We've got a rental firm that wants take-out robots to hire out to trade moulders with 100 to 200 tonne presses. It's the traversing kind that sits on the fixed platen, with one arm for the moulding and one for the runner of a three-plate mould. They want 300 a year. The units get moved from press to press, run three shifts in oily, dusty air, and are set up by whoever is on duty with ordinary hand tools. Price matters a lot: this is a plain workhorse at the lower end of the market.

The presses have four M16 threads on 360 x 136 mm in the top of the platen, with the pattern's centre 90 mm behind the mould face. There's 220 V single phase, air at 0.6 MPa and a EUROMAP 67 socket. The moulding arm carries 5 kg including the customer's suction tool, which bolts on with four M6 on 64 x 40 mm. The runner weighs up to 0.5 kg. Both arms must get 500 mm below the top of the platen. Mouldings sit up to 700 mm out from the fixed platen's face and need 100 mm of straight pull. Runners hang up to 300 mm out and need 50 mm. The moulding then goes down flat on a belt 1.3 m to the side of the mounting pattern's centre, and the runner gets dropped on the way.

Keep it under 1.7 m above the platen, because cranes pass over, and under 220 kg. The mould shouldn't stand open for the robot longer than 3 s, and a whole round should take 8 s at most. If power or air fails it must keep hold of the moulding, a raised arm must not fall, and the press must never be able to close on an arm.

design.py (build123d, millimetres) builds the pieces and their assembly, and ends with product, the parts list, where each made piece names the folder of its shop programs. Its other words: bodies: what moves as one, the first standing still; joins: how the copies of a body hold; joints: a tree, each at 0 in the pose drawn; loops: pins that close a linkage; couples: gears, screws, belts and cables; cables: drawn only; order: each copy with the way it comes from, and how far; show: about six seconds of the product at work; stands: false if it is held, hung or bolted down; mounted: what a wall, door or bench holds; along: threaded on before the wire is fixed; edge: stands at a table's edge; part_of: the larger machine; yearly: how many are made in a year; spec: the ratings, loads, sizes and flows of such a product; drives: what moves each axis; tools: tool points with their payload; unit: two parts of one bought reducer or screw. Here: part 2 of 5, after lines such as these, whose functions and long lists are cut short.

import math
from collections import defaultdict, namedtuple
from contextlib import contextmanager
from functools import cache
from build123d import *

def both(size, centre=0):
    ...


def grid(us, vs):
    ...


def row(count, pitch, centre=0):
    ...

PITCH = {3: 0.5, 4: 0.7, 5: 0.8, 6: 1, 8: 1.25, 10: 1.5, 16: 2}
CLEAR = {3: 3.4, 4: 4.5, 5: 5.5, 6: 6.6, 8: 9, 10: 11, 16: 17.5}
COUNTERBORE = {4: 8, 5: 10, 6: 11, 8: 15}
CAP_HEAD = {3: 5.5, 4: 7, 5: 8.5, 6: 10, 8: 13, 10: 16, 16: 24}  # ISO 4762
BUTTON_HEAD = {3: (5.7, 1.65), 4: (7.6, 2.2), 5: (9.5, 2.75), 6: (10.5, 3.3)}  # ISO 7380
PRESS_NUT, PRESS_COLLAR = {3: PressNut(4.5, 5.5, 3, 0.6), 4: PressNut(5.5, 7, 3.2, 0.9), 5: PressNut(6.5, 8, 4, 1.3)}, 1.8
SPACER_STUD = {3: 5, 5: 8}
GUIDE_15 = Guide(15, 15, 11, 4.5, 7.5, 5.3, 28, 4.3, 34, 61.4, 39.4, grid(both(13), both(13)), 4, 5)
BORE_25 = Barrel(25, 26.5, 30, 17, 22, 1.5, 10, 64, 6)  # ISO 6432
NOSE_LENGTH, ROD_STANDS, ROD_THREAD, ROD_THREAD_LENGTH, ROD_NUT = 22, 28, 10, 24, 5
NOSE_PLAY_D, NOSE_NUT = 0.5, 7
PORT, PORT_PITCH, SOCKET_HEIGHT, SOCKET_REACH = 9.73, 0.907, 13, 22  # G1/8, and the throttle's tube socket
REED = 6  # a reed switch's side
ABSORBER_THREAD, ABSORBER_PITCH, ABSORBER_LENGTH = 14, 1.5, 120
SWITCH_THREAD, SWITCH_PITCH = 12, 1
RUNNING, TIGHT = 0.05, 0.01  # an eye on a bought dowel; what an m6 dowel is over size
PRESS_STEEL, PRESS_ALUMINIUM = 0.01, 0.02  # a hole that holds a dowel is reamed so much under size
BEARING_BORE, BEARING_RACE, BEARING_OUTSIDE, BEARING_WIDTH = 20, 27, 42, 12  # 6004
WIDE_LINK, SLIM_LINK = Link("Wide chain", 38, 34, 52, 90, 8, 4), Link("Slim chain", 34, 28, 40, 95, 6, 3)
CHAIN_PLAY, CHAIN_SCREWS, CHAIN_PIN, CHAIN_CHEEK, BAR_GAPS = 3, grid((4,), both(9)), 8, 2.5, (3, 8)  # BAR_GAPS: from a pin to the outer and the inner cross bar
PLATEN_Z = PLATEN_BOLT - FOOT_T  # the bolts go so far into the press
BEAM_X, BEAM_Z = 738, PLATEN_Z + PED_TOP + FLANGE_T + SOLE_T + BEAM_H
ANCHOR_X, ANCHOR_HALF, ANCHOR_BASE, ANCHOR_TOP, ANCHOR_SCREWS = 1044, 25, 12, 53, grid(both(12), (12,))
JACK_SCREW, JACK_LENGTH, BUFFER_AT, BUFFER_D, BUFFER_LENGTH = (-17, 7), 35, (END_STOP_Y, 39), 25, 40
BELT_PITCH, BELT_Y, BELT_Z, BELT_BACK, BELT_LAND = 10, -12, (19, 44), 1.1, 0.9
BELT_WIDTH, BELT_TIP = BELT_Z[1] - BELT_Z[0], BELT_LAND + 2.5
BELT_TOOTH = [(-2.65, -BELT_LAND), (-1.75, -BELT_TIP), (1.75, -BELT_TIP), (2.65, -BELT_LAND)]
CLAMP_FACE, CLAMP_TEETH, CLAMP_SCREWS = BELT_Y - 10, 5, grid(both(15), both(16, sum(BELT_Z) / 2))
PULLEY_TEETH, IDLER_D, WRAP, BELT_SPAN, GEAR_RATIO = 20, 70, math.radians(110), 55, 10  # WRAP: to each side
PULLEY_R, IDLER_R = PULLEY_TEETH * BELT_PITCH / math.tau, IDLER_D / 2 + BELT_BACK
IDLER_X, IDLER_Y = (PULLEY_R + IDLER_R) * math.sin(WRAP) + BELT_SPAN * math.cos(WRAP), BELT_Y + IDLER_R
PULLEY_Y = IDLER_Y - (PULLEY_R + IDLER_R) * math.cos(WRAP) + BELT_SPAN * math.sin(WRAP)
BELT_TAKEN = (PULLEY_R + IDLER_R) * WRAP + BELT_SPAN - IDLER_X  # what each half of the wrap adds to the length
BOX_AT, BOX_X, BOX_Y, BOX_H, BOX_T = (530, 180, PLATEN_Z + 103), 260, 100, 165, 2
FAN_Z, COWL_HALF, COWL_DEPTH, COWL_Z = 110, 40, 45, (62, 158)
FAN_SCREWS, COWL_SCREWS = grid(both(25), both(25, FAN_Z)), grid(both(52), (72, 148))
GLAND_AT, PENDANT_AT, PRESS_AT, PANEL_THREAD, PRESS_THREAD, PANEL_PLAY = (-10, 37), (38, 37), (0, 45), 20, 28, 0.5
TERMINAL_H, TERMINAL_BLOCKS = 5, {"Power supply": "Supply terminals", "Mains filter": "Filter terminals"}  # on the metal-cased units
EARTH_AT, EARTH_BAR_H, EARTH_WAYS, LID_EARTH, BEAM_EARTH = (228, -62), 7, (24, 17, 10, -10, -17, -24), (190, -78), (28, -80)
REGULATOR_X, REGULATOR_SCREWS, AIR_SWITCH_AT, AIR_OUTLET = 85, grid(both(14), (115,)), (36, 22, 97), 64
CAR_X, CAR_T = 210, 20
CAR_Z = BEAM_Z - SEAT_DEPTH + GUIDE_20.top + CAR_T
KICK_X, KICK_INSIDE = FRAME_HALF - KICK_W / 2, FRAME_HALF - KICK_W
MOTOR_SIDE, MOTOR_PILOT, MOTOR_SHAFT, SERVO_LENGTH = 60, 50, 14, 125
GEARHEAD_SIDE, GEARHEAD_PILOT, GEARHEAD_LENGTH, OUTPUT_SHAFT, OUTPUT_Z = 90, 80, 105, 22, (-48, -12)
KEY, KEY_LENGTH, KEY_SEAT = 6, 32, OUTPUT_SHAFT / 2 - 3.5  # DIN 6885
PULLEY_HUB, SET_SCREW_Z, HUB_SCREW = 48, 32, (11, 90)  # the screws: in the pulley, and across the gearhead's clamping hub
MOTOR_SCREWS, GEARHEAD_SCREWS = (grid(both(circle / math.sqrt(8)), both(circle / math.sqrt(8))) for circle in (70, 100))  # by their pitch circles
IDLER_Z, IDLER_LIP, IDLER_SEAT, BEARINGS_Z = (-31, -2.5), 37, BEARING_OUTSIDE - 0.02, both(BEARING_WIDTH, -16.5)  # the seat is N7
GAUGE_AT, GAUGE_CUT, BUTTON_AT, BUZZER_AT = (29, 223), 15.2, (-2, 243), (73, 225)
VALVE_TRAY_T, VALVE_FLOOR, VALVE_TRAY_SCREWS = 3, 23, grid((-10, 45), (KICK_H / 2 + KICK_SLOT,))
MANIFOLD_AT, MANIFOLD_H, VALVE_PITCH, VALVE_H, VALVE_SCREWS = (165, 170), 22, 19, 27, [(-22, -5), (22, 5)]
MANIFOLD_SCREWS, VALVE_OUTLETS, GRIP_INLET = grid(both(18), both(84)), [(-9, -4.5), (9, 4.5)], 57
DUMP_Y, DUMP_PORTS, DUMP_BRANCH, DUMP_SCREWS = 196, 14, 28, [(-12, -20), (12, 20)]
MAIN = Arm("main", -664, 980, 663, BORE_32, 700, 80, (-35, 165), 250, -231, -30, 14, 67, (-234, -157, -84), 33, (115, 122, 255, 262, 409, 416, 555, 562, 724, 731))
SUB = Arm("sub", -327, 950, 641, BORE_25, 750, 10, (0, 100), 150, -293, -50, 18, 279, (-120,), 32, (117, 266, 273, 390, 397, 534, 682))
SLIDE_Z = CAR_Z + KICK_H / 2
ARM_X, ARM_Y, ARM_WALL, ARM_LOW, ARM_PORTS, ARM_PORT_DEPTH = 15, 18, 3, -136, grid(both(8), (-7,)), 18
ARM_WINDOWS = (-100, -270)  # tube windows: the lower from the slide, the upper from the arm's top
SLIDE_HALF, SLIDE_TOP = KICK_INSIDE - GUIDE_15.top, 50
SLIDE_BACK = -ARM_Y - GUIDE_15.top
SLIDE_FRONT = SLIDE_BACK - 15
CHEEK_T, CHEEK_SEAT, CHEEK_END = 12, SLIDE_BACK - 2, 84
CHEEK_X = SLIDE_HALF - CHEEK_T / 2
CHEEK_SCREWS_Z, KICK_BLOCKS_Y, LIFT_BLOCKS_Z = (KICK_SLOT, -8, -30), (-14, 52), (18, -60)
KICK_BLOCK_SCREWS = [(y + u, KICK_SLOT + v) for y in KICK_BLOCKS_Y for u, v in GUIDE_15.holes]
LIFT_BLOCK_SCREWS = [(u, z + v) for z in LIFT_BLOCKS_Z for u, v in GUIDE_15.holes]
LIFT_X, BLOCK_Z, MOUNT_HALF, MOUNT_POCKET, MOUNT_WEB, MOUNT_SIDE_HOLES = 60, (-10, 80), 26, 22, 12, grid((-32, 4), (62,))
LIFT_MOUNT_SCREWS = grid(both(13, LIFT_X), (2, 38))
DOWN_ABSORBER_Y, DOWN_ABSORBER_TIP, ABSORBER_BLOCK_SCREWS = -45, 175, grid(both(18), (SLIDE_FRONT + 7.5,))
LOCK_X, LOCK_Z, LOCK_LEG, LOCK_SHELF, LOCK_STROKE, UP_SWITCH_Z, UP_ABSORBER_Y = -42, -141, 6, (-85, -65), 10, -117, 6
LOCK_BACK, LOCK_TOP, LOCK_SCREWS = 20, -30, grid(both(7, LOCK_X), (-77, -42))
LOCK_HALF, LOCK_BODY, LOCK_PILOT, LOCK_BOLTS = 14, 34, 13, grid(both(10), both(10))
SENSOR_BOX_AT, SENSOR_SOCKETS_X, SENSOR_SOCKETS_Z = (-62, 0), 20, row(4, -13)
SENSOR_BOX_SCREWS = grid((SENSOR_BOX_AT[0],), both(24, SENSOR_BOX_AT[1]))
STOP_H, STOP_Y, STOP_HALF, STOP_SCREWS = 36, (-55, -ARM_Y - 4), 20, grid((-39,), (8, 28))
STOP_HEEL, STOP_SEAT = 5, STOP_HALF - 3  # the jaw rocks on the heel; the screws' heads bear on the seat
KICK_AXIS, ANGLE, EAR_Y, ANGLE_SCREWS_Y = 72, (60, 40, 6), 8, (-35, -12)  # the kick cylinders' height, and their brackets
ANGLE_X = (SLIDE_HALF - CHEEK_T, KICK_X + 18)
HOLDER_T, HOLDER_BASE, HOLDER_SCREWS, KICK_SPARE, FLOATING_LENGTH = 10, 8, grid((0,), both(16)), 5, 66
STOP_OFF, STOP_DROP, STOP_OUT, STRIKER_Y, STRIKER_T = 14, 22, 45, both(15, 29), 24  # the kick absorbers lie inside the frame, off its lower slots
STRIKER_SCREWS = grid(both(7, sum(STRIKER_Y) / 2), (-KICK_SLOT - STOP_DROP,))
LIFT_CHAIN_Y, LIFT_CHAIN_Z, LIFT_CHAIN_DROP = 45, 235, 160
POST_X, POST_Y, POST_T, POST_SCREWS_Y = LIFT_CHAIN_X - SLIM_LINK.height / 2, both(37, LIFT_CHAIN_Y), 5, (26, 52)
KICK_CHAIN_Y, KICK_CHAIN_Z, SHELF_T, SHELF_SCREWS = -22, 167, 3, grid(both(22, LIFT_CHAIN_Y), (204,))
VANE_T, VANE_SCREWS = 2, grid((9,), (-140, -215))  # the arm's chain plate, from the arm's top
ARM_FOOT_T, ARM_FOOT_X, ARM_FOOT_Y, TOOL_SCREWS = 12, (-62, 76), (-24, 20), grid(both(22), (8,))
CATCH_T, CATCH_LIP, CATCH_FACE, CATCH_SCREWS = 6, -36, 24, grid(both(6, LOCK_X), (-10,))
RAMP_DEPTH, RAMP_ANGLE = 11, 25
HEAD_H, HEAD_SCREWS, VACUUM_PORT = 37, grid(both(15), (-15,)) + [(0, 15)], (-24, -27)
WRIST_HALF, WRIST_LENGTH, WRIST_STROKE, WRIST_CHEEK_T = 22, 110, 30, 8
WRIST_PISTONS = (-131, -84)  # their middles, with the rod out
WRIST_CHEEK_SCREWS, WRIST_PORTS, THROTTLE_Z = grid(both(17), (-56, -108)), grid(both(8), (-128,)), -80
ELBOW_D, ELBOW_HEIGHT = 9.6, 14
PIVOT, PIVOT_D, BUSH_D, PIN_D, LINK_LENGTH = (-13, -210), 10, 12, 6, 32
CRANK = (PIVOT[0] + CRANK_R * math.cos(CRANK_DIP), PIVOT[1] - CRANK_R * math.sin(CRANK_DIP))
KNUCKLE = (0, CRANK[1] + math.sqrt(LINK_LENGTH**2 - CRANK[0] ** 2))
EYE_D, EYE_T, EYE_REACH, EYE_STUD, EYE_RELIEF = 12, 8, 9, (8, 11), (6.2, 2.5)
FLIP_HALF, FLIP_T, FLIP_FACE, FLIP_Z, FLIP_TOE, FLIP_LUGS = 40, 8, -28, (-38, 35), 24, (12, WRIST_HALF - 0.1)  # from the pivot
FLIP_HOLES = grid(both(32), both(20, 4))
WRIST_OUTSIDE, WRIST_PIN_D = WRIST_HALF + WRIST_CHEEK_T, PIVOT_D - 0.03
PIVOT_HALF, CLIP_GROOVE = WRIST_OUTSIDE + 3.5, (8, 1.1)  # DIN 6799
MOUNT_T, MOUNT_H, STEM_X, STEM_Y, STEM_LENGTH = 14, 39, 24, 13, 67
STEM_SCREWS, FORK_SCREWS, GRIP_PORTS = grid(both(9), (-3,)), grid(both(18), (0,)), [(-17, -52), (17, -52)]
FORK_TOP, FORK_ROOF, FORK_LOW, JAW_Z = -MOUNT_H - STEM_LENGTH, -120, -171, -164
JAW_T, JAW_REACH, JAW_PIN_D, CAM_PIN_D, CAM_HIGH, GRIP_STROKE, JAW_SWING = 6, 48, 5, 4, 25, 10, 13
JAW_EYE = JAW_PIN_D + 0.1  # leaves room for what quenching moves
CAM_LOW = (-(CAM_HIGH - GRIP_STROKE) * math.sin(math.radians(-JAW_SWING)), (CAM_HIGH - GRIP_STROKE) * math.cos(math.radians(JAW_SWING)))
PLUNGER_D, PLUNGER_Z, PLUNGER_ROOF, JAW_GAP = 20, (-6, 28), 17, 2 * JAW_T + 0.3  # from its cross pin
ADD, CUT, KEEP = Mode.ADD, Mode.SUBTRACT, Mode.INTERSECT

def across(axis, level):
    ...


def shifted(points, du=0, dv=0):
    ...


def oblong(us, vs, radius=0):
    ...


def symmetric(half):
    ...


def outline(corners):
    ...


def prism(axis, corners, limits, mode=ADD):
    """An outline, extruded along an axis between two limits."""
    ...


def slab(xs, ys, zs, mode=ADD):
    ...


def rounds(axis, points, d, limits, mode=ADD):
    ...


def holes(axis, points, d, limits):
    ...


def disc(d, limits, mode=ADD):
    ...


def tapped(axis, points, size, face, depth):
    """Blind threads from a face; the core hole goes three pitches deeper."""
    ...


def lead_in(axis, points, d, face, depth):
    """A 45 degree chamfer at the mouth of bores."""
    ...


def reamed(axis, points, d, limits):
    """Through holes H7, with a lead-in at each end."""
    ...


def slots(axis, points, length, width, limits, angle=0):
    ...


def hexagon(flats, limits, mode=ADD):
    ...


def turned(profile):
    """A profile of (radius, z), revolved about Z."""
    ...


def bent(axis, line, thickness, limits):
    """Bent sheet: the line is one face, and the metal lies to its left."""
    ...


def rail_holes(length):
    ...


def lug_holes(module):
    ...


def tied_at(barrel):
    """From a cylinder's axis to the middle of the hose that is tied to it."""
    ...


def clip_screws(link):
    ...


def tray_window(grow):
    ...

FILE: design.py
# ======== Slides


def make_slide_plate():
    through = (SLIDE_FRONT, SLIDE_BACK)
    with BuildPart() as plate:
        prism("Y", [(SLIDE_HALF, SLIDE_TOP), (-SLIDE_HALF, SLIDE_TOP), (-SLIDE_HALF, -SLIDE_TOP), (-58, -SLIDE_TOP, 10), (-58, -88, 4), (24, -88, 4),
                    (24, -SLIDE_TOP, 10), (SLIDE_HALF, -SLIDE_TOP)], through)
        for x in both(CHEEK_X):  # the cheeks lie against these shoulders, which set the slide's width
            slab(both(CHEEK_T / 2, x), (CHEEK_SEAT, SLIDE_BACK), both(SLIDE_TOP), CUT)
        holes("Y", grid(both(CHEEK_X), CHEEK_SCREWS_Z) + LIFT_MOUNT_SCREWS + LOCK_SCREWS, CLEAR[6], through)
        holes("Y", LIFT_BLOCK_SCREWS, CLEAR[4], through)
        holes("Y", LIFT_BLOCK_SCREWS, COUNTERBORE[4], (SLIDE_FRONT, SLIDE_FRONT + 3))
        holes("Y", SENSOR_BOX_SCREWS, 4, through)
        tapped("Z", ABSORBER_BLOCK_SCREWS, 5, SLIDE_TOP, -10.5)
    return plate.part


def make_slide_cheek():
    with BuildPart() as cheek:
        prism("X", [(CHEEK_SEAT, -SLIDE_TOP), (50, -SLIDE_TOP, 10), (CHEEK_END, -4, 10), (CHEEK_END, SLIDE_TOP), (CHEEK_SEAT, SLIDE_TOP)], both(CHEEK_T / 2))
        holes("X", KICK_BLOCK_SCREWS, CLEAR[4], both(CHEEK_T / 2))
        holes("X", STRIKER_SCREWS, 5, both(CHEEK_T / 2))
        tapped("Y", grid((0,), CHEEK_SCREWS_Z), 6, CHEEK_SEAT, 14)
        tapped("Z", grid((0,), ANGLE_SCREWS_Y + POST_SCREWS_Y), 5, SLIDE_TOP, -13)
        tapped("Z", grid((0,), ANGLE_SCREWS_Y), 5, -SLIDE_TOP, 11.5)
    return cheek.part


def lift_mount(arm):
    """A lift cylinder stands on its web, is turned until the ports face right, and is nutted from below; the pockets take a socket spanner."""
    with BuildPart() as mount:
        prism("Z", oblong(both(MOUNT_HALF, LIFT_X), (SLIDE_BACK, 21)), BLOCK_Z)
        for limits in ((BLOCK_Z[0], arm.seat - MOUNT_WEB), (arm.seat, BLOCK_Z[1])):
            if limits[0] < limits[1]:
                prism("Z", oblong(both(MOUNT_POCKET, LIFT_X), (-MOUNT_POCKET, 40), 12), limits, CUT)
        holes("Z", [(LIFT_X, 0)], arm.barrel.nose + NOSE_PLAY_D, BLOCK_Z)
        tapped("X", MOUNT_SIDE_HOLES, 4, LIFT_X + MOUNT_HALF, -8)  # for an optional tube clip
        tapped("Y", LIFT_MOUNT_SCREWS, 6, SLIDE_BACK, 12)
    return mount.part


def make_main_lift_mount():
    return lift_mount(MAIN)


def make_sub_lift_mount():
    return lift_mount(SUB)


def make_absorber_block():
    height = (SLIDE_TOP, BLOCK_Z[1])
    with BuildPart() as block:
        prism("Z", oblong(both(27), (-80, -34.5), 2), height)
        holes("Z", [(0, DOWN_ABSORBER_Y)], ABSORBER_THREAD, height)
        holes("Z", ABSORBER_BLOCK_SCREWS, CLEAR[5], height)
        holes("Z", ABSORBER_BLOCK_SCREWS, COUNTERBORE[5], (BLOCK_Z[1] - 9, BLOCK_Z[1]))
        tapped("X", grid((-73, -42), (66,)), 6, 27, -9)  # for an optional mid-stroke switch
    return block.part


def make_lock_bracket():
    """The upper absorber tips it with 90 N m; its tall back on four M6 stays shut to 300."""
    leg, back, low = SLIDE_BACK + LOCK_LEG, SLIDE_BACK + LOCK_BACK, LOCK_Z - 16
    with BuildPart() as bracket:
        prism("X", [(SLIDE_BACK, low), (leg, low), (leg, LOCK_SHELF[0], 7), (19, LOCK_SHELF[0]), (19, LOCK_SHELF[1]), (back, LOCK_SHELF[1], 7), (back, LOCK_TOP), (SLIDE_BACK, LOCK_TOP)],
              both(LOCK_HALF + 1, LOCK_X))
        holes("Y", [(LOCK_X, LOCK_Z)], LOCK_PILOT, (SLIDE_BACK, leg))
        holes("Y", shifted(LOCK_BOLTS, LOCK_X, LOCK_Z), 4, (SLIDE_BACK, leg))
        holes("Y", [(LOCK_X, UP_SWITCH_Z)], SWITCH_THREAD, (SLIDE_BACK, leg))
        holes("Z", [(LOCK_X, UP_ABSORBER_Y)], ABSORBER_THREAD, LOCK_SHELF)
        tapped("Y", LOCK_SCREWS, 6, SLIDE_BACK, 12)
    return bracket.part


def kick_angle(way):
    """An angle on the near cheek that holds the cylinder above the kick profile (way 1) or under it."""
    width, height, wall = ANGLE
    inner, outer = ANGLE_X
    foot, top = (way * SLIDE_TOP, way * (SLIDE_TOP + wall)), way * (SLIDE_TOP + height)
    with BuildPart() as angle:
        slab((inner, outer), (EAR_Y + wall - width, EAR_Y + wall), foot)
        prism("Y", [(inner, foot[0]), (outer, foot[0]), (outer, top, 16), (KICK_X - 10, top, 16), (inner, foot[1] + 2 * way)], (EAR_Y, EAR_Y + wall))
        holes("Z", grid((CHEEK_X,), ANGLE_SCREWS_Y), CLEAR[5], foot)
        holes("Y", [(KICK_X, way * KICK_AXIS)], BORE_25.nose + NOSE_PLAY_D, (EAR_Y, EAR_Y + wall))
    return angle.part


def make_main_kick_bracket():
    return kick_angle(1)


def make_sub_kick_bracket():
    return kick_angle(-1)


def make_kick_striker():
    with BuildPart() as striker:
        prism("Z", oblong(both(8), [y - sum(STRIKER_Y) / 2 for y in STRIKER_Y], 1), (0, STRIKER_T))
        points = [(0, y - sum(STRIKER_Y) / 2) for y, _ in STRIKER_SCREWS]
        holes("Z", points, CLEAR[5], (0, STRIKER_T))
        holes("Z", points, COUNTERBORE[5], (15, STRIKER_T))
    return striker.part


def make_chain_post():
    outside = POST_X - POST_T
    with BuildPart() as post:
        bent("Y", [(outside, LIFT_CHAIN_Z + 16), (outside, SLIDE_TOP, 2 * POST_T), (CHEEK_T - SLIDE_HALF + 3, SLIDE_TOP)], POST_T, POST_Y)
        holes("Z", grid((-CHEEK_X,), POST_SCREWS_Y), CLEAR[5], (SLIDE_TOP, SLIDE_TOP + POST_T))
        prism("X", oblong(both(23, LIFT_CHAIN_Y), both(22, KICK_CHAIN_Z), 5), (outside, POST_X), CUT)  # tubes pass here
        holes("X", [(LIFT_CHAIN_Y + v, LIFT_CHAIN_Z + u) for u, v in CHAIN_SCREWS], CLEAR[4], (outside, POST_X))
        holes("X", SHELF_SCREWS, 4, (outside, POST_X))
    return post.part


def chain_shelf(arm):
    """Holds the moving end of a kick chain in its lane."""
    root, tip, under = POST_X - POST_T, arm.lane - 22, KICK_CHAIN_Z + WIDE_LINK.height / 2
    front = KICK_CHAIN_Y - 18
    with BuildPart() as shelf:
        bent("Y", [(tip, under), (root, under, 2 * SHELF_T), (root, under + 28)], SHELF_T, (front, POST_Y[1]))
        slab((root - 2 * SHELF_T, root), (front, POST_Y[0]), (under, under + 28), CUT)
        slots("Z", [(root - SHELF_T, POST_Y[0] - 2)], 16, 4, (under, under + SHELF_T))  # bend relief
        holes("Z", [(arm.lane + v, KICK_CHAIN_Y - u) for u, v in CHAIN_SCREWS], CLEAR[4], (under, under + SHELF_T))
        holes("X", SHELF_SCREWS, CLEAR[4], (root - SHELF_T, root))
    return shelf.part


def make_main_chain_shelf():
    return chain_shelf(MAIN)


def make_sub_chain_shelf():
    return chain_shelf(SUB)


# ======== Arms


def arm_section():
    """30 x 36: a duct for the tubes, a front thick enough for the rail's screws, and two screw ports."""
    with BuildSketch() as section:
        RectangleRounded(2 * ARM_X, 2 * ARM_Y, 2)
        with Locations((0, ARM_Y - ARM_WALL - 8)):
            RectangleRounded(2 * (ARM_X - ARM_WALL), 16, 1.5, mode=CUT)
        with Locations(*grid(both(ARM_X - ARM_WALL), (VANE_SCREWS[0][0],))):
            RectangleRounded(4, 7, 1)  # ribs for the chain plate's screws
        with Locations((0, -4)):
            SlotOverall(14, 5, rotation=90, mode=CUT)
        with Locations(*ARM_PORTS):
            Circle(2.5, mode=CUT)
        with Locations(*grid(both(ARM_X), (0,))):
            Rectangle(1.6, 3, mode=CUT)
    return section.sketch


def lift_rail_length(arm):
    return arm.top - ARM_LOW - 6


def lift_rail_screws(arm):
    return [(0, arm.top - lift_rail_length(arm) / 2 + z) for z in rail_holes(lift_rail_length(arm))]


def arm_profile(arm):
    with BuildPart() as profile:
        extrude(Plane.XY.offset(ARM_LOW) * arm_section(), arm.top - ARM_LOW)
        holes("Z", ARM_PORTS, 6, (ARM_LOW, ARM_LOW + ARM_PORT_DEPTH))
        holes("Y", lift_rail_screws(arm), 4, (-ARM_Y, -6))
        slots("Y", [(0, ARM_WINDOWS[0]), (0, arm.top + ARM_WINDOWS[1])], 60, 21, (ARM_Y - ARM_WALL, ARM_Y), 90)
        holes("X", shifted(VANE_SCREWS, 0, arm.top), 4, (0, ARM_X))
    return profile.part


def make_main_arm():
    return arm_profile(MAIN)


def make_sub_arm():
    return arm_profile(SUB)


def make_chain_plate():
    with BuildPart() as plate:
        prism("X", [(2, -128, 2), (2, -238, 2), (30, -238, 4), (73, -196, 4), (73, -128, 2)], (0, VANE_T))
        holes("X", VANE_SCREWS, CLEAR[4], (0, VANE_T))
        holes("X", [(LIFT_CHAIN_Y + y, SLIM_LINK.pitch / 2 - LIFT_CHAIN_DROP) for y in clip_screws(SLIM_LINK)], CLEAR[3], (0, VANE_T))
        slots("X", grid(both(7, LIFT_CHAIN_Y), (-160,)), 28, 4.5, (0, VANE_T), 90)  # for a tie round the tubes
    return plate.part


def rail_grip(side):
    """One jaw's face on the size 15 rail: it bears on the head, and a rib lies in the ball track."""
    flank = side * GUIDE_15.width / 2
    slab((flank, flank - side * 0.8), both(1.4, -ARM_Y - 0.63 * GUIDE_15.height), (0, STOP_H))


def make_stroke_stop():
    flank, crown = GUIDE_15.width / 2, -ARM_Y - GUIDE_15.height - 0.2
    heel = [(flank - 0.1, STOP_Y[0]), (flank - 0.1, STOP_Y[0] + STOP_HEEL), (flank - 0.5, STOP_Y[0] + STOP_HEEL)]
    with BuildPart() as stop:
        prism("Z", [(-STOP_HALF, STOP_Y[0]), *heel, (flank - 0.5, crown), (-flank, crown), (-flank, STOP_Y[1]), (-STOP_HALF, STOP_Y[1])], (0, STOP_H))
        rail_grip(-1)
        holes("X", STOP_SCREWS, 6, (-STOP_HALF, flank))
        tapped("Y", [(-6, STOP_H / 2)], 5, STOP_Y[0], 10)  # takes the dog for an optional mid-stroke switch
    return stop.part


def make_stop_jaw():
    with BuildPart() as jaw:
        slab((GUIDE_15.width / 2, STOP_HALF), STOP_Y, (0, STOP_H))
        rail_grip(1)
        holes("X", STOP_SCREWS, CLEAR[6], (0, STOP_HALF))
        holes("X", STOP_SCREWS, COUNTERBORE[6], (STOP_SEAT, STOP_HALF))
    return jaw.part


def make_arm_foot():
    through = (0, ARM_FOOT_T)
    with BuildPart() as foot:
        prism("Z", oblong(ARM_FOOT_X, ARM_FOOT_Y, 5), through)
        holes("Z", ARM_PORTS + TOOL_SCREWS, CLEAR[6], through)
        holes("Z", ARM_PORTS, COUNTERBORE[6], (0, 6.5))
        holes("Z", [(LIFT_X, 0)], CLEAR[ROD_THREAD], through)
        holes("Z", CATCH_SCREWS, 5, through)
    return foot.part


def make_lock_catch():
    """Rising, its ramp pushes the lock pin back, which then springs under its lip. Its face is the switch's target, and the upper absorber meets its back."""
    crest, top = CATCH_LIP + RAMP_DEPTH, CATCH_FACE + RAMP_DEPTH / math.tan(math.radians(RAMP_ANGLE))
    with BuildPart() as catch:
        prism("X", [(CATCH_LIP, 0), (16, 0), (16, CATCH_T), (crest + 3, CATCH_T, 6), (crest + 3, top), (crest, top), (CATCH_LIP, CATCH_FACE)], both(12, LOCK_X))
        holes("Z", CATCH_SCREWS, CLEAR[5], (0, CATCH_T))
    return catch.part


# ======== Wrist


def make_wrist_head():
    with BuildPart() as head:
        prism("Z", oblong(both(32), (ARM_FOOT_Y[0], WRIST_HALF), 2), (-HEAD_H, 0))
        tapped("Z", TOOL_SCREWS, 6, 0, -15)
        holes("Z", HEAD_SCREWS, CLEAR[5], (-HEAD_H, 0))
        holes("Z", HEAD_SCREWS, COUNTERBORE[5], (-15, 0))
        tapped("Y", [VACUUM_PORT], 5, WRIST_HALF, -6)  # vacuum passes to the tool's port in front
        tapped("Y", [VACUUM_PORT], 5, ARM_FOOT_Y[0], 6)
        holes("Y", [VACUUM_PORT], 4.2, (ARM_FOOT_Y[0], WRIST_HALF))
    return head.part


def make_wrist_cheek():
    through, low = both(WRIST_CHEEK_T / 2), PIVOT[1] - 11
    with BuildPart() as cheek:
        prism("X", [(ARM_FOOT_Y[0], -HEAD_H), (ARM_FOOT_Y[0], low, 11), (1, low, 11), (WRIST_HALF, -155, 20), (WRIST_HALF, -HEAD_H)], through)
        holes("X", WRIST_CHEEK_SCREWS, CLEAR[4], through)
        holes("X", WRIST_PORTS, 11, through)
        holes("X", [(0, THROTTLE_Z)], 4, through)
        reamed("X", [PIVOT], PIVOT_D, through)
    return cheek.part


def make_tool_plate():
    """The flip plate, about its pivot; the customer's suction tool goes on four M6 at 64 x 40."""
    back, floor = FLIP_FACE + FLIP_T, FLIP_Z[0] + FLIP_T
    with BuildPart() as plate:
        prism("X", [(FLIP_FACE, FLIP_Z[0]), (FLIP_TOE, FLIP_Z[0]), (FLIP_TOE, floor), (back, floor), (back, FLIP_Z[1]), (FLIP_FACE, FLIP_Z[1])], both(FLIP_HALF))
        lugs = symmetric([(FLIP_HALF, FLIP_Z[0]), (FLIP_HALF, floor), (FLIP_LUGS[1], floor, 5.5), (FLIP_LUGS[1], 11), (FLIP_LUGS[0], 11), (FLIP_LUGS[0], floor, 5.5)])
        prism("Y", lugs, (back, FLIP_TOE))
        reamed("X", [(0, 0)], BUSH_D, both(FLIP_LUGS[1]))
        reamed("X", [(CRANK[0] - PIVOT[0], CRANK[1] - PIVOT[1])], PIN_D - PRESS_ALUMINIUM, both(FLIP_LUGS[1]))
        holes("Y", FLIP_HOLES, 6, (FLIP_FACE, back))
    return plate.part


def make_wrist_link():
    width = both(FLIP_LUGS[0] - 0.1)
    with BuildPart() as link:
        with BuildSketch(Plane.YZ), Locations((0, LINK_LENGTH / 2)):
            SlotCenterToCenter(LINK_LENGTH, 2 * PIN_D, rotation=90)
        extrude(amount=width[1], both=True)
        prism("Y", oblong(both(EYE_T / 2 + 0.1), both(10, LINK_LENGTH)), both(PIN_D), CUT)
        reamed("X", [(0, 0)], PIN_D + RUNNING, width)  # runs on the crank pin
        reamed("X", [(0, LINK_LENGTH)], PIN_D - PRESS_STEEL, width)
    return link.part


def rod_eye_profile():
    stud, top = EYE_STUD[0] / 2, EYE_REACH + EYE_STUD[1]
    return [(stud - 0.8, top), (stud, top - 0.8), (stud, EYE_REACH), (EYE_D / 2, EYE_REACH), (EYE_D / 2, -PIN_D)]


def make_rod_eye():
    with BuildPart() as eye:
        turned(rod_eye_profile())
        relief = (EYE_REACH, EYE_REACH + EYE_RELIEF[1])
        disc(EYE_D, relief, CUT)
        disc(EYE_RELIEF[0], relief)
        for side in (-1, 1):
            slab((side * EYE_T / 2, side * EYE_D), both(EYE_D), both(PIN_D + 0.5), CUT)
        reamed("X", [(0, 0)], PIN_D + RUNNING, both(EYE_T / 2))
    return eye.part


def make_wrist_pin():
    with BuildPart() as pin:
        Cylinder(WRIST_PIN_D / 2, 2 * PIVOT_HALF)
        chamfer(pin.edges().filter_by(GeomType.CIRCLE), 0.5)
        for side in (-1, 1):
            groove = (side * WRIST_OUTSIDE, side * (WRIST_OUTSIDE + CLIP_GROOVE[1]))
            disc(PIVOT_D, groove, CUT)
            disc(CLIP_GROOVE[0], groove)
    return pin.part


# ======== Runner gripper


def make_gripper_mount():
    with BuildPart() as mount:
        prism("Y", symmetric([(50, 0), (50, -MOUNT_T), (16, -MOUNT_T, 5.5), (16, -MOUNT_H)]), (-STEM_Y, STEM_Y + 2))
        holes("Z", [(x, TOOL_SCREWS[0][1]) for x in both(44)], 6, (-MOUNT_T, 0))  # sets the gripper 22 to either side
        tapped("Z", [*TOOL_SCREWS, (0, TOOL_SCREWS[0][1])], 6, 0, -9.5)
        holes("Z", STEM_SCREWS, CLEAR[5], (-MOUNT_H, 0))
        holes("Z", STEM_SCREWS, COUNTERBORE[5], (-17, 0))
    return mount.part


def make_gripper_fork():
    with BuildPart() as fork:
        prism("Y", symmetric([(STEM_X, FORK_TOP), (STEM_X, FORK_LOW + 12, 6), (12, FORK_LOW, 4)]), both(STEM_Y))
        prism("X", oblong(both(JAW_GAP / 2), (FORK_LOW - 10, FORK_ROOF)), both(STEM_X), CUT)
        disc(PLUNGER_D, (JAW_Z + 7, FORK_TOP), CUT)  # guides the plunger
        lead_in("Z", [(0, 0)], PLUNGER_D, FORK_TOP, -0.3)
        holes("Z", FORK_SCREWS, CLEAR[4], (FORK_ROOF, FORK_TOP))
        reamed("Y", [(0, JAW_Z)], JAW_PIN_D - PRESS_ALUMINIUM, both(STEM_Y))
        holes("Y", [(0, JAW_Z + CAM_HIGH)], 5, both(STEM_Y))  # M5: the cam pin is pressed in and greased through it, and two plugs shut it
    return fork.part


def plunger_profile():
    radius = (PLUNGER_D - 0.2) / 2
    return [(radius - 0.5, PLUNGER_Z[1]), (radius, PLUNGER_Z[1] - 0.5), (radius, PLUNGER_Z[0])]


def make_gripper_plunger():
    with BuildPart() as plunger:
        turned(plunger_profile())
        slab(both(PLUNGER_D), both(JAW_GAP / 2), (PLUNGER_Z[0], PLUNGER_ROOF), CUT)
        disc(6, (PLUNGER_ROOF, PLUNGER_Z[1]), CUT)
        holes("Y", [(0, 0)], CAM_PIN_D - PRESS_STEEL, both(PLUNGER_D))
    return plunger.part


def make_gripper_jaw():
    """One half of the scissors, about its pivot: a toothed tip below, and a tail with the wedging slot above."""
    top, low = Vector(0, CAM_HIGH), Vector(CAM_LOW)
    blade = (0.05, JAW_T + 0.05)
    tip = [(0.1, -12), (0.1, -JAW_REACH), (12, -JAW_REACH, 4), (18, -30, 12), (18, -12)]
    with BuildPart() as jaw:
        prism("Y", [*tip, (9, 0, 6), (10, 16, 6), (5, CAM_HIGH + 6, 4), (-7, CAM_HIGH + 6, 4), (-7, -4, 5), (0.1, -10, 2)], blade)
        prism("Y", tip, (-JAW_T, blade[0]))
        holes("Y", grid((-1.3,), row(9, 2.5, 13 - JAW_REACH)), 3.4, both(JAW_T + 1))  # fine teeth, 0.3 deep, which bite the thinnest sprue
        reamed("Y", [(0, 0)], JAW_EYE, blade)
        slots("Y", [tuple((top + low) / 2)[:2]], (top - low).length + CAM_PIN_D + 1, CAM_PIN_D + 0.2, blade, math.degrees(math.atan2(top.Y - low.Y, top.X - low.X)))
    return jaw.part


# ======== Bought parts


def make_cap_screw(size, length):
    head, edge = CAP_HEAD[size] / 2, min(0.12 * size, 0.6)
    with BuildPart() as screw:
        turned([(size / 2 - edge, -length), (size / 2, edge - length), (size / 2, 0), (head, 0), (head, 0.9 * size), (head - 0.1 * size, size)])
        hexagon(0.8 * size, (0.45 * size, size), CUT)
    return screw.part


def make_button_screw(size, length):
    head, height = BUTTON_HEAD[size]
    with BuildPart() as screw:
        turned([(size / 2, -length), (size / 2, 0), (head / 2, 0), (0.46 * head, 0.4 * height), (0.22 * head, height)])
        hexagon(0.6 * size, (0.4 * height, height), CUT)
    return screw.part


def make_nut(size, flats, height):
    with BuildPart() as nut:
        hexagon(flats, (0, height))
        disc(size, (0, height), CUT)
    return nut.part


def make_press_nut(size):
    nut = PRESS_NUT[size]
    with BuildPart() as piece:
        hexagon(nut.flats, (0, nut.height))
        disc(nut.hole + 0.05, (-PRESS_COLLAR, 0))  # its knurl is drawn smooth
        disc(size, (-PRESS_COLLAR, nut.height), CUT)
    return piece.part


def make_ring(bore, outside, width):
    with BuildPart() as ring:
        disc(outside, (0, width))
        disc(bore, (0, width), CUT)
    return ring.part


def make_outer_ring():  # with balls and seals
    with BuildPart() as ring:
        add(make_ring(BEARING_RACE + 0.1, BEARING_OUTSIDE, BEARING_WIDTH))
        for face in (0, BEARING_WIDTH):
            disc(IDLER_LIP, both(0.3, face), CUT)
    return ring.part


def make_set_screw(size, length):
    with BuildPart() as screw:
        turned([(size / 2 - 0.6, -length), (size / 2, 0.6 - length), (size / 2, 0)])
        hexagon(size / 2, (-3, 0), CUT)
    return screw.part


def make_clip(groove, outside, mouth, thickness, taper=0):
    """It is wider by the taper at its back, and narrower at its mouth."""
    with BuildPart() as clip:
        rounds("Z", [(-taper, 0)], outside, (0, thickness))
        disc(groove, (0, thickness), CUT)
        slab((0, outside), both(mouth / 2), (0, thickness), CUT)
    return clip.part


def make_dowel(d, length):
    with BuildPart() as dowel:
        disc(d + TIGHT, (0, length))
        chamfer(dowel.edges().filter_by(GeomType.CIRCLE), 0.4)
    return dowel.part


def make_spacer(size, flats, length):
    with BuildPart() as spacer:
        hexagon(flats, (0, length))
        disc(size, (-SPACER_STUD[size], 0))
        disc(size, (length - 2 * size - 0.5, length), CUT)
    return spacer.part


def make_slot_nut(size):
    with BuildPart() as nut:
        prism("X", symmetric([(3.9, 1.2), (3.9, 0), (6.75, 0), (6.75, -4), (4.35, -6.4)]), both(10))
        disc(size, both(7), CUT)
    return nut.part


def rail_section(guide, play):
    w, n, h = guide.width / 2 + play, guide.waist / 2 + play, guide.height
    return symmetric([(w, -play), (w, 0.45 * h), (n, 0.58 * h), (n, 0.68 * h), (w, 0.8 * h), (w, 0.95 * h + play), (w - 0.05 * h, h + play)])


def make_rail(guide, length):
    points = grid(rail_holes(length), (0,))
    with BuildPart() as rail:
        prism("X", rail_section(guide, 0), both(length / 2))
        holes("Z", points, guide.hole, (0, guide.height))
        holes("Z", points, guide.head, (guide.height - guide.sink, guide.height))
    return rail.part


def make_ball_block(guide):
    with BuildPart() as block:
        slab(both(guide.steel / 2), both(guide.block_width / 2), (guide.gap, guide.top))
        slab(both(guide.length / 2), both(guide.block_width / 2 - 0.5), (guide.gap, guide.top - 1))  # end caps with wipers
        prism("X", rail_section(guide, 0.1), both(guide.length / 2), CUT)
        holes("Z", guide.holes, guide.thread, (guide.top - guide.deep, guide.top))
    return block.part


def belt_point(run, out=0):
    """The point that lies so far along the pitch line from the pulley's crown, and so far toward the belt's back."""
    side, run = math.copysign(1, run), abs(run)
    angle = min(run / PULLEY_R, WRAP)
    if (beyond := run - PULLEY_R * angle) <= BELT_SPAN:
        x, y = (PULLEY_R + out) * math.sin(angle), PULLEY_Y + (PULLEY_R + out) * math.cos(angle)
        return side * (x + beyond * math.cos(WRAP)), y - beyond * math.sin(WRAP)
    if (angle := WRAP - (beyond - BELT_SPAN) / IDLER_R) > 0:
        return side * (IDLER_X - (IDLER_R - out) * math.sin(angle)), IDLER_Y - (IDLER_R - out) * math.cos(angle)
    return side * (run - BELT_TAKEN), BELT_Y + out


def clamped_tooth(side):
    """The tooth that lies in the middle of an anchor, counted from the pulley."""
    return round((BEAM_X + side * (ANCHOR_X + BELT_TAKEN) - CAR_X) / BELT_PITCH)


def make_belt():
    teeth = range(clamped_tooth(-1) - CLAMP_TEETH // 2, clamped_tooth(1) + CLAMP_TEETH // 2 + 1)
    face = [belt_point(k * BELT_PITCH + run, out) for k in teeth for run, out in BELT_TOOTH]
    turns = [PULLEY_R * WRAP, PULLEY_R * WRAP + BELT_SPAN, IDLER_X + BELT_TAKEN]  # where it leaves the pulley, and meets and leaves an idler
    runs = [teeth[0] * BELT_PITCH + BELT_TOOTH[0][0], *(-run for run in reversed(turns)), *turns, teeth[-1] * BELT_PITCH + BELT_TOOTH[-1][0]]
    with BuildPart() as belt:
        with BuildSketch():
            with BuildLine():
                Polyline(belt_point(runs[0], BELT_BACK), *face, belt_point(runs[-1], BELT_BACK))
                for k, (start, end) in enumerate(zip(runs, runs[1:])):
                    back = [belt_point(run, BELT_BACK) for run in (start, (start + end) / 2, end)]
                    if k % 2:
                        ThreePointArc(*back)
                    else:
                        Line(back[0], back[2])
            make_face()
        extrude(amount=BELT_WIDTH, dir=(0, 0, 1))
    return belt.part

def make_pulley():  # from the belt's lower edge
    length = (-2, BELT_WIDTH + 13)
    with BuildPart() as pulley:
        with BuildSketch(Plane.XY.offset(-1)):
            Circle(PULLEY_R - BELT_LAND - 0.1)
            with PolarLocations(PULLEY_R, PULLEY_TEETH, 90):
                Polygon((0, 3.1), (-3.7, 1.65), (-3.7, -1.65), (0, -3.1), align=None, mode=CUT)
        extrude(amount=BELT_WIDTH + 2)
        for z in (length[0], BELT_WIDTH + 1):  # flanges
            disc(68, (z, z + 1))
        disc(PULLEY_HUB, length)
        disc(OUTPUT_SHAFT, length, CUT)
        slab((0, KEY_SEAT + KEY + 0.3), both(KEY / 2), length, CUT)
        holes("X", [(0, SET_SCREW_Z)], 5, (0, PULLEY_HUB / 2))
    return pulley.part


def make_key():  # DIN 6885
    with BuildPart() as key:
        Box(KEY, KEY, KEY_LENGTH)
    return key.part


def motor_square(limits, corner=3):
    prism("Z", oblong(both(MOTOR_SIDE / 2), both(MOTOR_SIDE / 2), corner), limits)


def make_gearhead():
    with BuildPart() as gearhead:
        disc(GEARHEAD_PILOT - 0.04, (-10, 0))
        prism("Z", oblong(both(GEARHEAD_SIDE / 2), both(GEARHEAD_SIDE / 2), 6), (0, 10))
        disc(GEARHEAD_SIDE - 4, (10, 80))
        motor_square((80, GEARHEAD_LENGTH))
        holes("Z", GEARHEAD_SCREWS, CLEAR[6], (0, 10))
        drill_threads(GEARHEAD_THREADS)
        for d, limits in ((30.1, (-10, 34)), (66, (33.9, 60.1)), (10.1, (60, 70)), (36, (69.9, 98.1)), (20, (98, GEARHEAD_LENGTH)), (MOTOR_PILOT, (GEARHEAD_LENGTH - 4, GEARHEAD_LENGTH))):
            disc(d, limits, CUT)
        holes("Y", [HUB_SCREW], 9, (0, MOTOR_SIDE))  # for the key
    return gearhead.part


def make_gearhead_output():  # planet carrier and shaft
    (tip, shoulder), radius = OUTPUT_Z, OUTPUT_SHAFT / 2
    with BuildPart() as output:
        turned([(radius - 0.5, tip), (radius, tip + 0.5), (radius, shoulder), (15, shoulder), (15, 34), (32, 34), (32, 60)])
        slab((KEY_SEAT, OUTPUT_SHAFT), both(KEY / 2), both(KEY_LENGTH / 2, sum(OUTPUT_Z) / 2), CUT)
    return output.part


def make_servo_motor():
    with BuildPart() as motor:
        disc(MOTOR_PILOT - 0.04, (-3, 0))
        motor_square((0, 8))
        motor_square((8, 98), 8)
        holes("Z", MOTOR_SCREWS, 13, (8, 98))
        disc(54, (98, SERVO_LENGTH))  # encoder
        for z in (80, 111):  # power and encoder plugs
            slab((20, 42), both(10), both(8, z))
        holes("Z", MOTOR_SCREWS, CLEAR[5], (0, 8))
        disc(MOTOR_SHAFT + 0.1, (-3, 110), CUT)
        disc(31, (17.9, 82.1), CUT)
    return motor.part


def make_gearhead_sun():  # input shaft with its clamping hub
    with BuildPart() as sun:
        turned([(5, 60.5), (5, 70), (16, 70), (16, 98)])
        disc(MOTOR_SHAFT, (74, 98), CUT)
        slab((0, 16), both(0.5), (74, 98), CUT)
        for d, limits in ((4, (-16, 0)), (CLEAR[4], (0, 4)), (7.4, (4, 16))):
            holes("Y", [HUB_SCREW], d, limits)
    return sun.part


def make_servo_rotor():
    with BuildPart() as rotor:
        disc(MOTOR_SHAFT, (-30, 109))
        disc(30, (18, 82))
    return rotor.part


def make_buffer():
    with BuildPart() as buffer:
        turned([(3, -14), (3, 0), (BUFFER_D / 2, 0), (BUFFER_D / 2, BUFFER_LENGTH, 2)])
    return buffer.part


def port_places(barrel, stroke, turn):
    """The nose port and the rear port of a round cylinder; the rear one faces +y, the other is turned from there."""
    levels = (-barrel.cap_length / 2, barrel.cap_length / 2 - barrel.dead - stroke)
    return [Rot(0, 0, angle) * Location((0, barrel.cap / 2, z), (-90, 0, 0)) for z, angle in zip(levels, (turn, 0))]


def make_round_cylinder(barrel, stroke, turn=0):
    rear, cap, tube = -barrel.dead - stroke, barrel.cap / 2, barrel.tube / 2
    with BuildPart() as cylinder:
        turned([(barrel.nose / 2 - 1, NOSE_LENGTH), (barrel.nose / 2, NOSE_LENGTH - 1), (barrel.nose / 2, 0), (cap, 0), (cap, -barrel.cap_length), (tube, -barrel.cap_length - 2),
                (tube, rear + barrel.cap_length + 2), (cap, rear + barrel.cap_length), (cap, rear + 1), (cap - 1, rear)])
        disc(barrel.bore, (rear + barrel.cap_length, -barrel.cap_length), CUT)
        disc(barrel.rod + 0.2, (-barrel.cap_length, NOSE_LENGTH), CUT)
        with Locations(*port_places(barrel, stroke, turn)):
            Cylinder(PORT / 2, 12, mode=CUT)
    return cylinder.part


def make_piston_rod(barrel, stroke, stands):
    """Drawn fully in; its thread begins so far beyond the cylinder's shoulder."""
    piston = (barrel.cap_length - barrel.dead - stroke + 0.1, -barrel.cap_length - stroke - 0.1)
    with BuildPart() as rod:
        disc(barrel.bore - 0.2, piston)
        disc(barrel.rod, (piston[1], stands))
        disc(ROD_THREAD, (stands, stands + ROD_THREAD_LENGTH))
        chamfer(rod.edges().sort_by(Axis.Z)[-1], 0.7)
    return rod.part


def lift_rod_stands(arm):
    return arm.seat - ARM_LOW - ROD_NUT


def make_floating_joint():
    with BuildPart() as joint:
        hexagon(17, (0, 14))
        turned([(11, 14), (13, 16), (13, 38), (11, 40), (5, 40), (5, FLOATING_LENGTH + HOLDER_T + 7)])
        hexagon(17, (FLOATING_LENGTH - 8, FLOATING_LENGTH))
        disc(ROD_THREAD, (0, 21), CUT)
    return joint.part


def make_throttle(hose):
    """An elbow with a needle valve and its lock nut; the tube leaves along +x."""
    with BuildPart() as throttle:
        turned([(PORT / 2, -5), (PORT / 2, 0), (7, 0), (7, 20), (2.5, 20), (2.5, 30), (5, 30), (5, 36)])
        hexagon(9, (20, 25))
        rounds("X", [(0, SOCKET_HEIGHT)], hose + 5.5, (0, SOCKET_REACH))
        holes("X", [(0, SOCKET_HEIGHT)], hose + 0.2, (0, SOCKET_REACH))
        disc(4, (-5, SOCKET_HEIGHT), CUT)
    return throttle.part


def make_elbow():
    with BuildPart() as elbow:
        turned([(2.5, -4), (2.5, 0), (5, 0), (5, 20, 3)])
        rounds("X", [(0, ELBOW_HEIGHT)], ELBOW_D, (0, 16))
        holes("X", [(0, ELBOW_HEIGHT)], 6.2, (0, 16))
        disc(2.5, (-4, ELBOW_HEIGHT), CUT)
    return elbow.part


def make_twin_throttle():
    """Two in-line needle valves in one body, for the wrist."""
    tubes = [(6, y) for y, _ in WRIST_PORTS]
    with BuildPart() as throttle:
        prism("X", oblong(both(15), both(10), 3), (0, 12))
        rounds("Z", tubes, 11, both(18))
        rounds("Y", [(6, 0)], 9, both(22))
        rounds("Y", [(6, 0)], 4, (-26, 40))
        holes("Z", tubes, 6.2, both(18))
        holes("X", [(0, 0)], CLEAR[4], (0, 12))
    return throttle.part


def make_absorber():  # from its tip; the plunger is drawn pushed home
    with BuildPart() as absorber:
        turned([(5, 0), (6, -1), (6, -8), (4, -8), (4, -10), (ABSORBER_THREAD / 2, -10), (ABSORBER_THREAD / 2, 1 - ABSORBER_LENGTH), (6, -ABSORBER_LENGTH)])
    return absorber.part


def make_lock_cylinder():
    with BuildPart() as cylinder:
        disc(LOCK_PILOT - 0.1, (0, LOCK_LEG))
        prism("Z", oblong(both(LOCK_HALF), both(LOCK_HALF), 3), (-LOCK_BODY, 0))
        turned([(10, -LOCK_BODY), (10, -46, 2)])
        holes("Z", LOCK_BOLTS, CLEAR[4], (-LOCK_BODY, 0))
        disc(8.1, (-20, LOCK_LEG), CUT)
        disc(16, (-26.1 - LOCK_STROKE, -19.9), CUT)
        rounds("X", [(0, -14)], 9, (-20, -11))
    return cylinder.part


def make_lock_pin():
    with BuildPart() as pin:
        turned([(3, 19), (4, 18), (4, -20), (7.9, -20), (7.9, -26)])
    return pin.part


def make_proximity_switch(nose):
    with BuildPart() as switch:
        prism("Z", oblong(both(9), both(9), 3), (-32, 0))
        disc(SWITCH_THREAD, (0, nose))
    return switch.part


def make_reed_switch():
    with BuildPart() as switch:
        slab((0, REED), both(REED / 2), both(11))
    return switch.part


def make_switch_band(barrel):
    radius = barrel.tube / 2
    with BuildPart() as band:
        for grow, mode in ((0.5, ADD), (0, CUT)):
            disc(barrel.tube + 2 * grow, both(3), mode)
            prism("Z", [(0.7 * radius, -0.7 * radius - grow), *oblong((0, radius + REED + grow), both(REED / 2 + grow / 2))[1:3], (0.7 * radius, 0.7 * radius + grow)], both(3), mode)
    return band.part


def make_flat_switch():
    with BuildPart() as switch:
        prism("Z", oblong(both(11), both(5), 2), (0, 5))
        disc(CLEAR[3], (0, 5), CUT)
    return switch.part


def make_cable_tie(barrel):
    """Round the barrel and the hose on its +y side."""
    radius, hose, tied = barrel.tube / 2, barrel.hose / 2, tied_at(barrel)
    with BuildPart() as tie:
        for grow, mode in ((1, ADD), (0, CUT)):
            lean = math.asin((radius - hose) / tied)
            flank = [((r + grow) * math.cos(lean), y + (r + grow) * math.sin(lean)) for r, y in ((radius, 0), (hose, tied))]
            with BuildSketch():
                Circle(radius + grow)
                Polygon(*symmetric(flank), align=None)
                with Locations((0, tied)):
                    Circle(hose + grow)
            extrude(amount=1.8, both=True, mode=mode)
        slab(both(3), (-radius - 5, -radius - 0.5), both(2.5))
    return tie.part


def make_tube_tie(inside):
    """A tie along a closed line, with its head at the first corner."""
    with BuildPart() as tie:
        with BuildSketch() as band:
            add(outline(inside))
            offset(amount=1)
            with Locations((inside[0][0] + 2.5, inside[0][1] + inside[0][2] + 2)):
                Rectangle(4, 5)
            add(outline(inside), mode=CUT)
        extrude(band.sketch, 1.8, both=True)
    return tie.part


def make_wrist_cylinder():
    top, low = -HEAD_H, -HEAD_H - WRIST_LENGTH
    with BuildPart() as cylinder:
        slab(both(WRIST_HALF), both(WRIST_HALF), (low, top))
        for x in both(9):  # sensor grooves
            slab(both(2.5, x), (-WRIST_HALF, 3 - WRIST_HALF), (low, top), CUT)
        for z in WRIST_PISTONS:
            disc(32, (z - 5.1, z + 5.1 + WRIST_STROKE), CUT)
        disc(12.1, (low, WRIST_PISTONS[1]), CUT)
        drill_threads(WRIST_CYLINDER_THREADS)
    return cylinder.part


def make_wrist_rod():
    end = KNUCKLE[1] + EYE_REACH
    with BuildPart() as rod:
        disc(12, (end, WRIST_PISTONS[1]))
        for z in WRIST_PISTONS:
            disc(31.8, both(5, z))
        disc(EYE_STUD[0], (end, end + 13), CUT)
    return rod.part


def make_gripper_cylinder():
    with BuildPart() as cylinder:
        prism("Y", symmetric([(STEM_X, FORK_TOP), (STEM_X, -MOUNT_H - 6), (STEM_X - 6, -MOUNT_H)]), both(STEM_Y))
        disc(20, (FORK_TOP + 13.9, FORK_TOP + 26.1 + GRIP_STROKE), CUT)
        disc(8.1, (FORK_TOP, FORK_TOP + 14), CUT)
        drill_threads(GRIPPER_CYLINDER_THREADS)
    return cylinder.part


def make_gripper_rod():  # from the plunger's top
    piston = FORK_TOP + 14 + GRIP_STROKE - (JAW_Z + CAM_HIGH + PLUNGER_Z[1])
    with BuildPart() as rod:
        turned([(3, -9), (3, 0), (4, 0), (4, piston), (9.9, piston), (9.9, piston + 12)])
    return rod.part


def make_manifold():
    with BuildPart() as manifold:
        slab(both(30), both(92), (0, MANIFOLD_H))
        rounds("Y", [(0, 11)], 14, (-106, -92))  # inlet of the axes and locks
        rounds("X", [(GRIP_INLET, 11)], 12, (30, 42))  # inlet of gripper and vacuum
        rounds("Y", grid(both(19), (11,)), 12, (92, 104))  # silencers
        holes("Y", [(0, 11)], 8.2, (-106, 36))
        holes("X", [(GRIP_INLET, 11)], 6.2, (0, 42))
        holes("Z", MANIFOLD_SCREWS, CLEAR[4], (0, MANIFOLD_H))
        drill_threads(MANIFOLD_THREADS)
    return manifold.part


def make_valve(coils, elbows=2):  # five ports, G1/8; an outlet without an elbow is plugged
    with BuildPart() as valve:
        slab(both(42), both(9), (0, VALVE_H))
        for side in (1, -1)[:coils]:
            prism("X", oblong(both(8.5), (2, 28), 3), (side * 42, side * 70))
            slab((side * 47, side * 65), both(8), (28, 31))  # plug
        for k, outlet in enumerate(VALVE_OUTLETS):
            rounds("Z", [outlet], 8.8, (VALVE_H, VALVE_H + (16 if k < elbows else 2)))
        holes("Z", VALVE_SCREWS, CLEAR[3], (0, VALVE_H))
    return valve.part


def make_dump_valve():  # 3/2, G1/4; the air comes in from +x, past a branch that stays live
    with BuildPart() as valve:
        slab(both(20), both(30), (0, VALVE_H))
        prism("Y", oblong(both(11), (2, 28), 3), (30, 62))  # coil
        slab(both(8), (38, 56), (28, 31))  # plug
        rounds("X", [(0, DUMP_PORTS)], 14, both(42))
        rounds("Z", [(DUMP_BRANCH, 0)], 11, (DUMP_PORTS, 32))
        disc(14, (VALVE_H, VALVE_H + 16))  # silencer
        holes("X", [(0, DUMP_PORTS)], 8.2, both(42))
        holes("Z", [(DUMP_BRANCH, 0)], 6.2, (DUMP_PORTS, 32))
        holes("Z", DUMP_SCREWS, CLEAR[4], (0, VALVE_H))
    return valve.part


def make_module(module):
    """A cased unit with a step for its terminals at each end, and two lugs."""
    half = module.length / 2
    with BuildPart() as case:
        prism("Y", symmetric([(half + 12, 0), (half + 12, 3), (half, 3), (half, module.height - 10), (half - 12, module.height - 10), (half - 12, module.height)]), both(module.width / 2))
        for y in row(module.width // 9, 7):
            slab(both(half - 18), both(1.5, y), (module.height - 2, module.height), CUT)
        holes("Z", lug_holes(module), CLEAR[4], (0, 3))
    return case.part


def make_regulator():
    level = REGULATOR_SCREWS[0][1]
    with BuildPart() as regulator:
        slab((-62, 50), (0, 44), both(18, level))
        rounds("Z", [(-42, 22)], 30, (level, level + 40))  # the shut-off valve's knob
        rounds("Z", [(0, 22)], 36, (level - 85, level))  # filter bowl
        rounds("Z", [(0, 22)], 28, (level, level + 52))  # knob
        rounds("Y", [(0, level)], 34, (44, 56))  # gauge
        rounds("X", [(22, level)], 15, (-76, AIR_OUTLET))
        holes("X", [(22, level)], 8.2, (-76, AIR_OUTLET))
        holes("Z", [AIR_SWITCH_AT[:2]], PORT, (AIR_SWITCH_AT[2], level))
        holes("Y", REGULATOR_SCREWS, 4, (0, 9))
    return regulator.part


def make_pressure_switch():
    with BuildPart() as switch:
        turned([(PORT / 2, -7), (PORT / 2, 0), (9, 0), (9, 8), (11, 8), (11, 40, 2)])
        hexagon(22, (0, 8))
    return switch.part


def make_fan():
    with BuildPart() as fan:
        prism("Z", oblong(both(30), both(30), 4), (0, 15))
        disc(56, (0, 15), CUT)
        disc(24, (0, 15))
        with PolarLocations(20, 7), Locations(Location((0, 0, 7.5), (40, 0, 0))):
            Box(18, 12, 1)
        holes("Z", shifted(FAN_SCREWS, 0, -FAN_Z), CLEAR[4], (0, 15))
    return fan.part


def make_panel_fitting(thread, head, height, bore):
    """A gland, round socket or button: its head on the panel, its thread through it."""
    with BuildPart() as fitting:
        turned([(thread / 2, -10), (thread / 2, 0), (head / 2, 0), (head / 2, 3), (head / 2 - 2, 3), (head / 2 - 2, height, 1)])
        if bore:
            disc(bore, (-10, height), CUT)
    return fitting.part


def make_pendant_socket():
    with BuildPart() as socket:
        disc(PANEL_THREAD, (-10, 0))
        prism("Z", oblong(both(13), both(13), 3), (0, 6))
        disc(22, (6, 10))
        disc(17, (4, 10), CUT)
    return socket.part


def make_window_grommet():
    with BuildPart() as grommet:
        prism("X", tray_window(0), (-VALVE_TRAY_T, 0))
        for lip in ((-VALVE_TRAY_T - 1.5, -VALVE_TRAY_T), (0, 1.5)):
            prism("X", tray_window(1.5), lip)
        prism("X", tray_window(-2), both(2 * VALVE_TRAY_T), CUT)
    return grommet.part


def make_earth_bar():
    with BuildPart() as bar:
        slab(both(4.5), both(30), (0, EARTH_BAR_H))
        disc(CLEAR[4], (0, EARTH_BAR_H), CUT)
    return bar.part


def make_terminal_block():
    with BuildPart() as block:
        slab(both(6), both(13), (0, TERMINAL_H))
        for y in row(3, 12):
            slab(both(6), both(1, y), (0, TERMINAL_H + 4))
    return block.part


def make_cable_clamp(height, thick=0):
    """Grips the lines where they leave a tray; it stands like a chain's end bracket. thick: a pair of larger hoses near its middle."""
    seat = WIDE_LINK.height / 2 + CHAIN_PLAY
    with BuildPart() as clamp:
        prism("X", oblong(both(WIDE_LINK.width / 2 + WIDE_LINK.leg), (-height / 2 - 5, seat)), both(6))
        prism("X", oblong(both(19.5), both(height / 2), 2), both(6), CUT)
        if thick:
            prism("X", oblong(both(11.5), both(thick), 2), both(6), CUT)
        holes("Z", grid((0,), clip_screws(WIDE_LINK)), WIDE_LINK.screw, (seat - 9, seat))
    return clamp.part


def make_vacuum_switch():
    with BuildPart() as switch:
        slab(both(11), both(11), (-6, 4))  # display
        slab(both(15), both(15), (-28, -6))
    return switch.part


def make_panel_adapter():
    with BuildPart() as adapter:
        prism("Z", oblong(both(18), both(18), 2), (0, 4))
        slab(both(GAUGE_CUT), both(GAUGE_CUT), (-6, 0))
        slab(both(11), both(11), (-6, 4), CUT)
    return adapter.part


def make_sensor_box():
    with BuildPart() as box:
        prism("Y", oblong(both(15), both(30), 3), (-12, 0))
        rounds("X", grid((-6,), SENSOR_SOCKETS_Z), 8, both(SENSOR_SOCKETS_X))
        holes("Y", shifted(SENSOR_BOX_SCREWS, -SENSOR_BOX_AT[0], -SENSOR_BOX_AT[1]), CLEAR[4], (-12, 0))
    return box.part


def make_chain_link(link, end=False):
    """From its eyes at x = 0 to its pins a pitch further; it bends toward -z. An end link has a tapped back. Its stop lugs are left out."""
    radius, side, height = link.height / 2, link.width / 2, both(link.height / 2)
    web = (radius + 0.3, link.pitch - radius - 0.3)
    with BuildPart() as piece:
        outer, inner = (side - CHAIN_CHEEK, side), (side - 2 * CHAIN_CHEEK - 0.2, side - CHAIN_CHEEK - 0.2)
        rounds("Y", [(0, 0)], link.height, outer)
        slab((0, web[1]), outer, height)
        slab(web, (inner[0], side), height)
        slab((web[0], link.pitch), inner, height)
        rounds("Y", [(link.pitch, 0)], link.height, inner)
        rounds("Y", [(link.pitch, 0)], CHAIN_PIN, (inner[0], side - 0.5))
        holes("Y", [(0, 0)], CHAIN_PIN + 0.3, outer)
        for gap, level in zip(BAR_GAPS, ((radius - 3, radius), (-radius, 3 - radius))):  # cross bars
            slab((gap, link.pitch - gap), (0, inner[0] - 0.3), level)
            slab((web[0], link.pitch - gap), (0, inner[0]), level)
        if end:
            slab((-6, web[0]), (0, side), (radius - 5, radius))
            holes("Z", CHAIN_SCREWS[1:], 4, (radius - 5, radius))
        mirror(about=Plane.XZ)
    return piece.part


def make_chain_clip(link):
    """The end bracket: the last link's pins snap into its eyes."""
    seat, side, eye = link.height / 2 + CHAIN_PLAY, link.width / 2, (link.pitch / 2, 0)
    with BuildPart() as clip:
        prism("Y", oblong((-10, eye[0]), (-link.height / 2, seat)), (side + 0.3, side + link.leg))
        rounds("Y", [eye], link.height, (side - CHAIN_CHEEK, side + link.leg))
        holes("Y", [eye], CHAIN_PIN + 0.3, (side - CHAIN_CHEEK, side + link.leg))
        slab(both(10), (0, side + link.leg), (seat - 1.5, seat))
        mirror(about=Plane.XZ)
        holes("Z", grid((0,), clip_screws(link)), link.screw, (seat - 9, seat))
    return clip.part


# ======== Places and directions

X, Y, Z = Vector(1, 0, 0), Vector(0, 1, 0), Vector(0, 0, 1)
BASE, BEAM, BOX, CAR = Pos(0, 0, PLATEN_Z), Pos(BEAM_X, 0, BEAM_Z), Pos(*BOX_AT), Pos(CAR_X, 0, CAR_Z)


def slide_place(arm):
    return Pos(CAR_X, arm.y, SLIDE_Z)


def foot_place(arm):
    return slide_place(arm) * Pos(0, 0, ARM_LOW - ARM_FOOT_T)


def facing(point, way, along=None):
    """A place with its z toward way, and its x along another direction."""
    return Plane(origin=point, x_dir=along if along is not None else Y if way.X else X, z_dir=way).location


def pattern(frame, points, way, level, along=None):
    """Places on a face at that level, looking that way."""
    plane = across("X" if way.X else "Y" if way.Y else "Z", level)
    return [frame * facing(plane.from_local_coords(point), way, along) for point in points]


def spot(frame, *point):
    return (frame * Pos(*point)).position


def heading(frame, way=Z):
    return Vector([round(v, 6) for v in spot(frame, *way) - frame.position])


def threads(places, d, depth, pitch=None, male=False):
    """Threads that run from each place along its -z."""
    return [{"male": male, "d": d, "pitch": pitch or PITCH[d], "from": list(place.position), "to": list(spot(place, 0, 0, -depth))} for place in places]


def stud(d, start, end, pitch=None, male=True):
    return threads([Pos(0, 0, start)], d, start - end, pitch, male)


def drill_threads(listed):
    for thread in listed:
        start, end = Vector(thread["from"]), Vector(thread["to"])
        with Locations(Plane(origin=(start + end) / 2, z_dir=end - start)):
            Cylinder(thread["d"] / 2, (end - start).length, mode=CUT)


HERE = Location()
WRIST_SWITCHES, GRIP_SWITCH = pattern(HERE, [(8, WRIST_PISTONS[0] + WRIST_STROKE), (-8, WRIST_PISTONS[0])], Y, WRIST_HALF, Z), pattern(HERE, [(4, -72)], X, STEM_X, Z)
WRIST_CYLINDER_THREADS = (threads(pattern(HERE, HEAD_SCREWS, Z, -HEAD_H), 5, 10) + threads(pattern(HERE, WRIST_PORTS, X, WRIST_HALF), 5, 6) + threads(WRIST_SWITCHES, 3, 5)
                          + threads([place for s in (-1, 1) for place in pattern(HERE, WRIST_CHEEK_SCREWS, s * X, s * WRIST_HALF)], 4, 10))
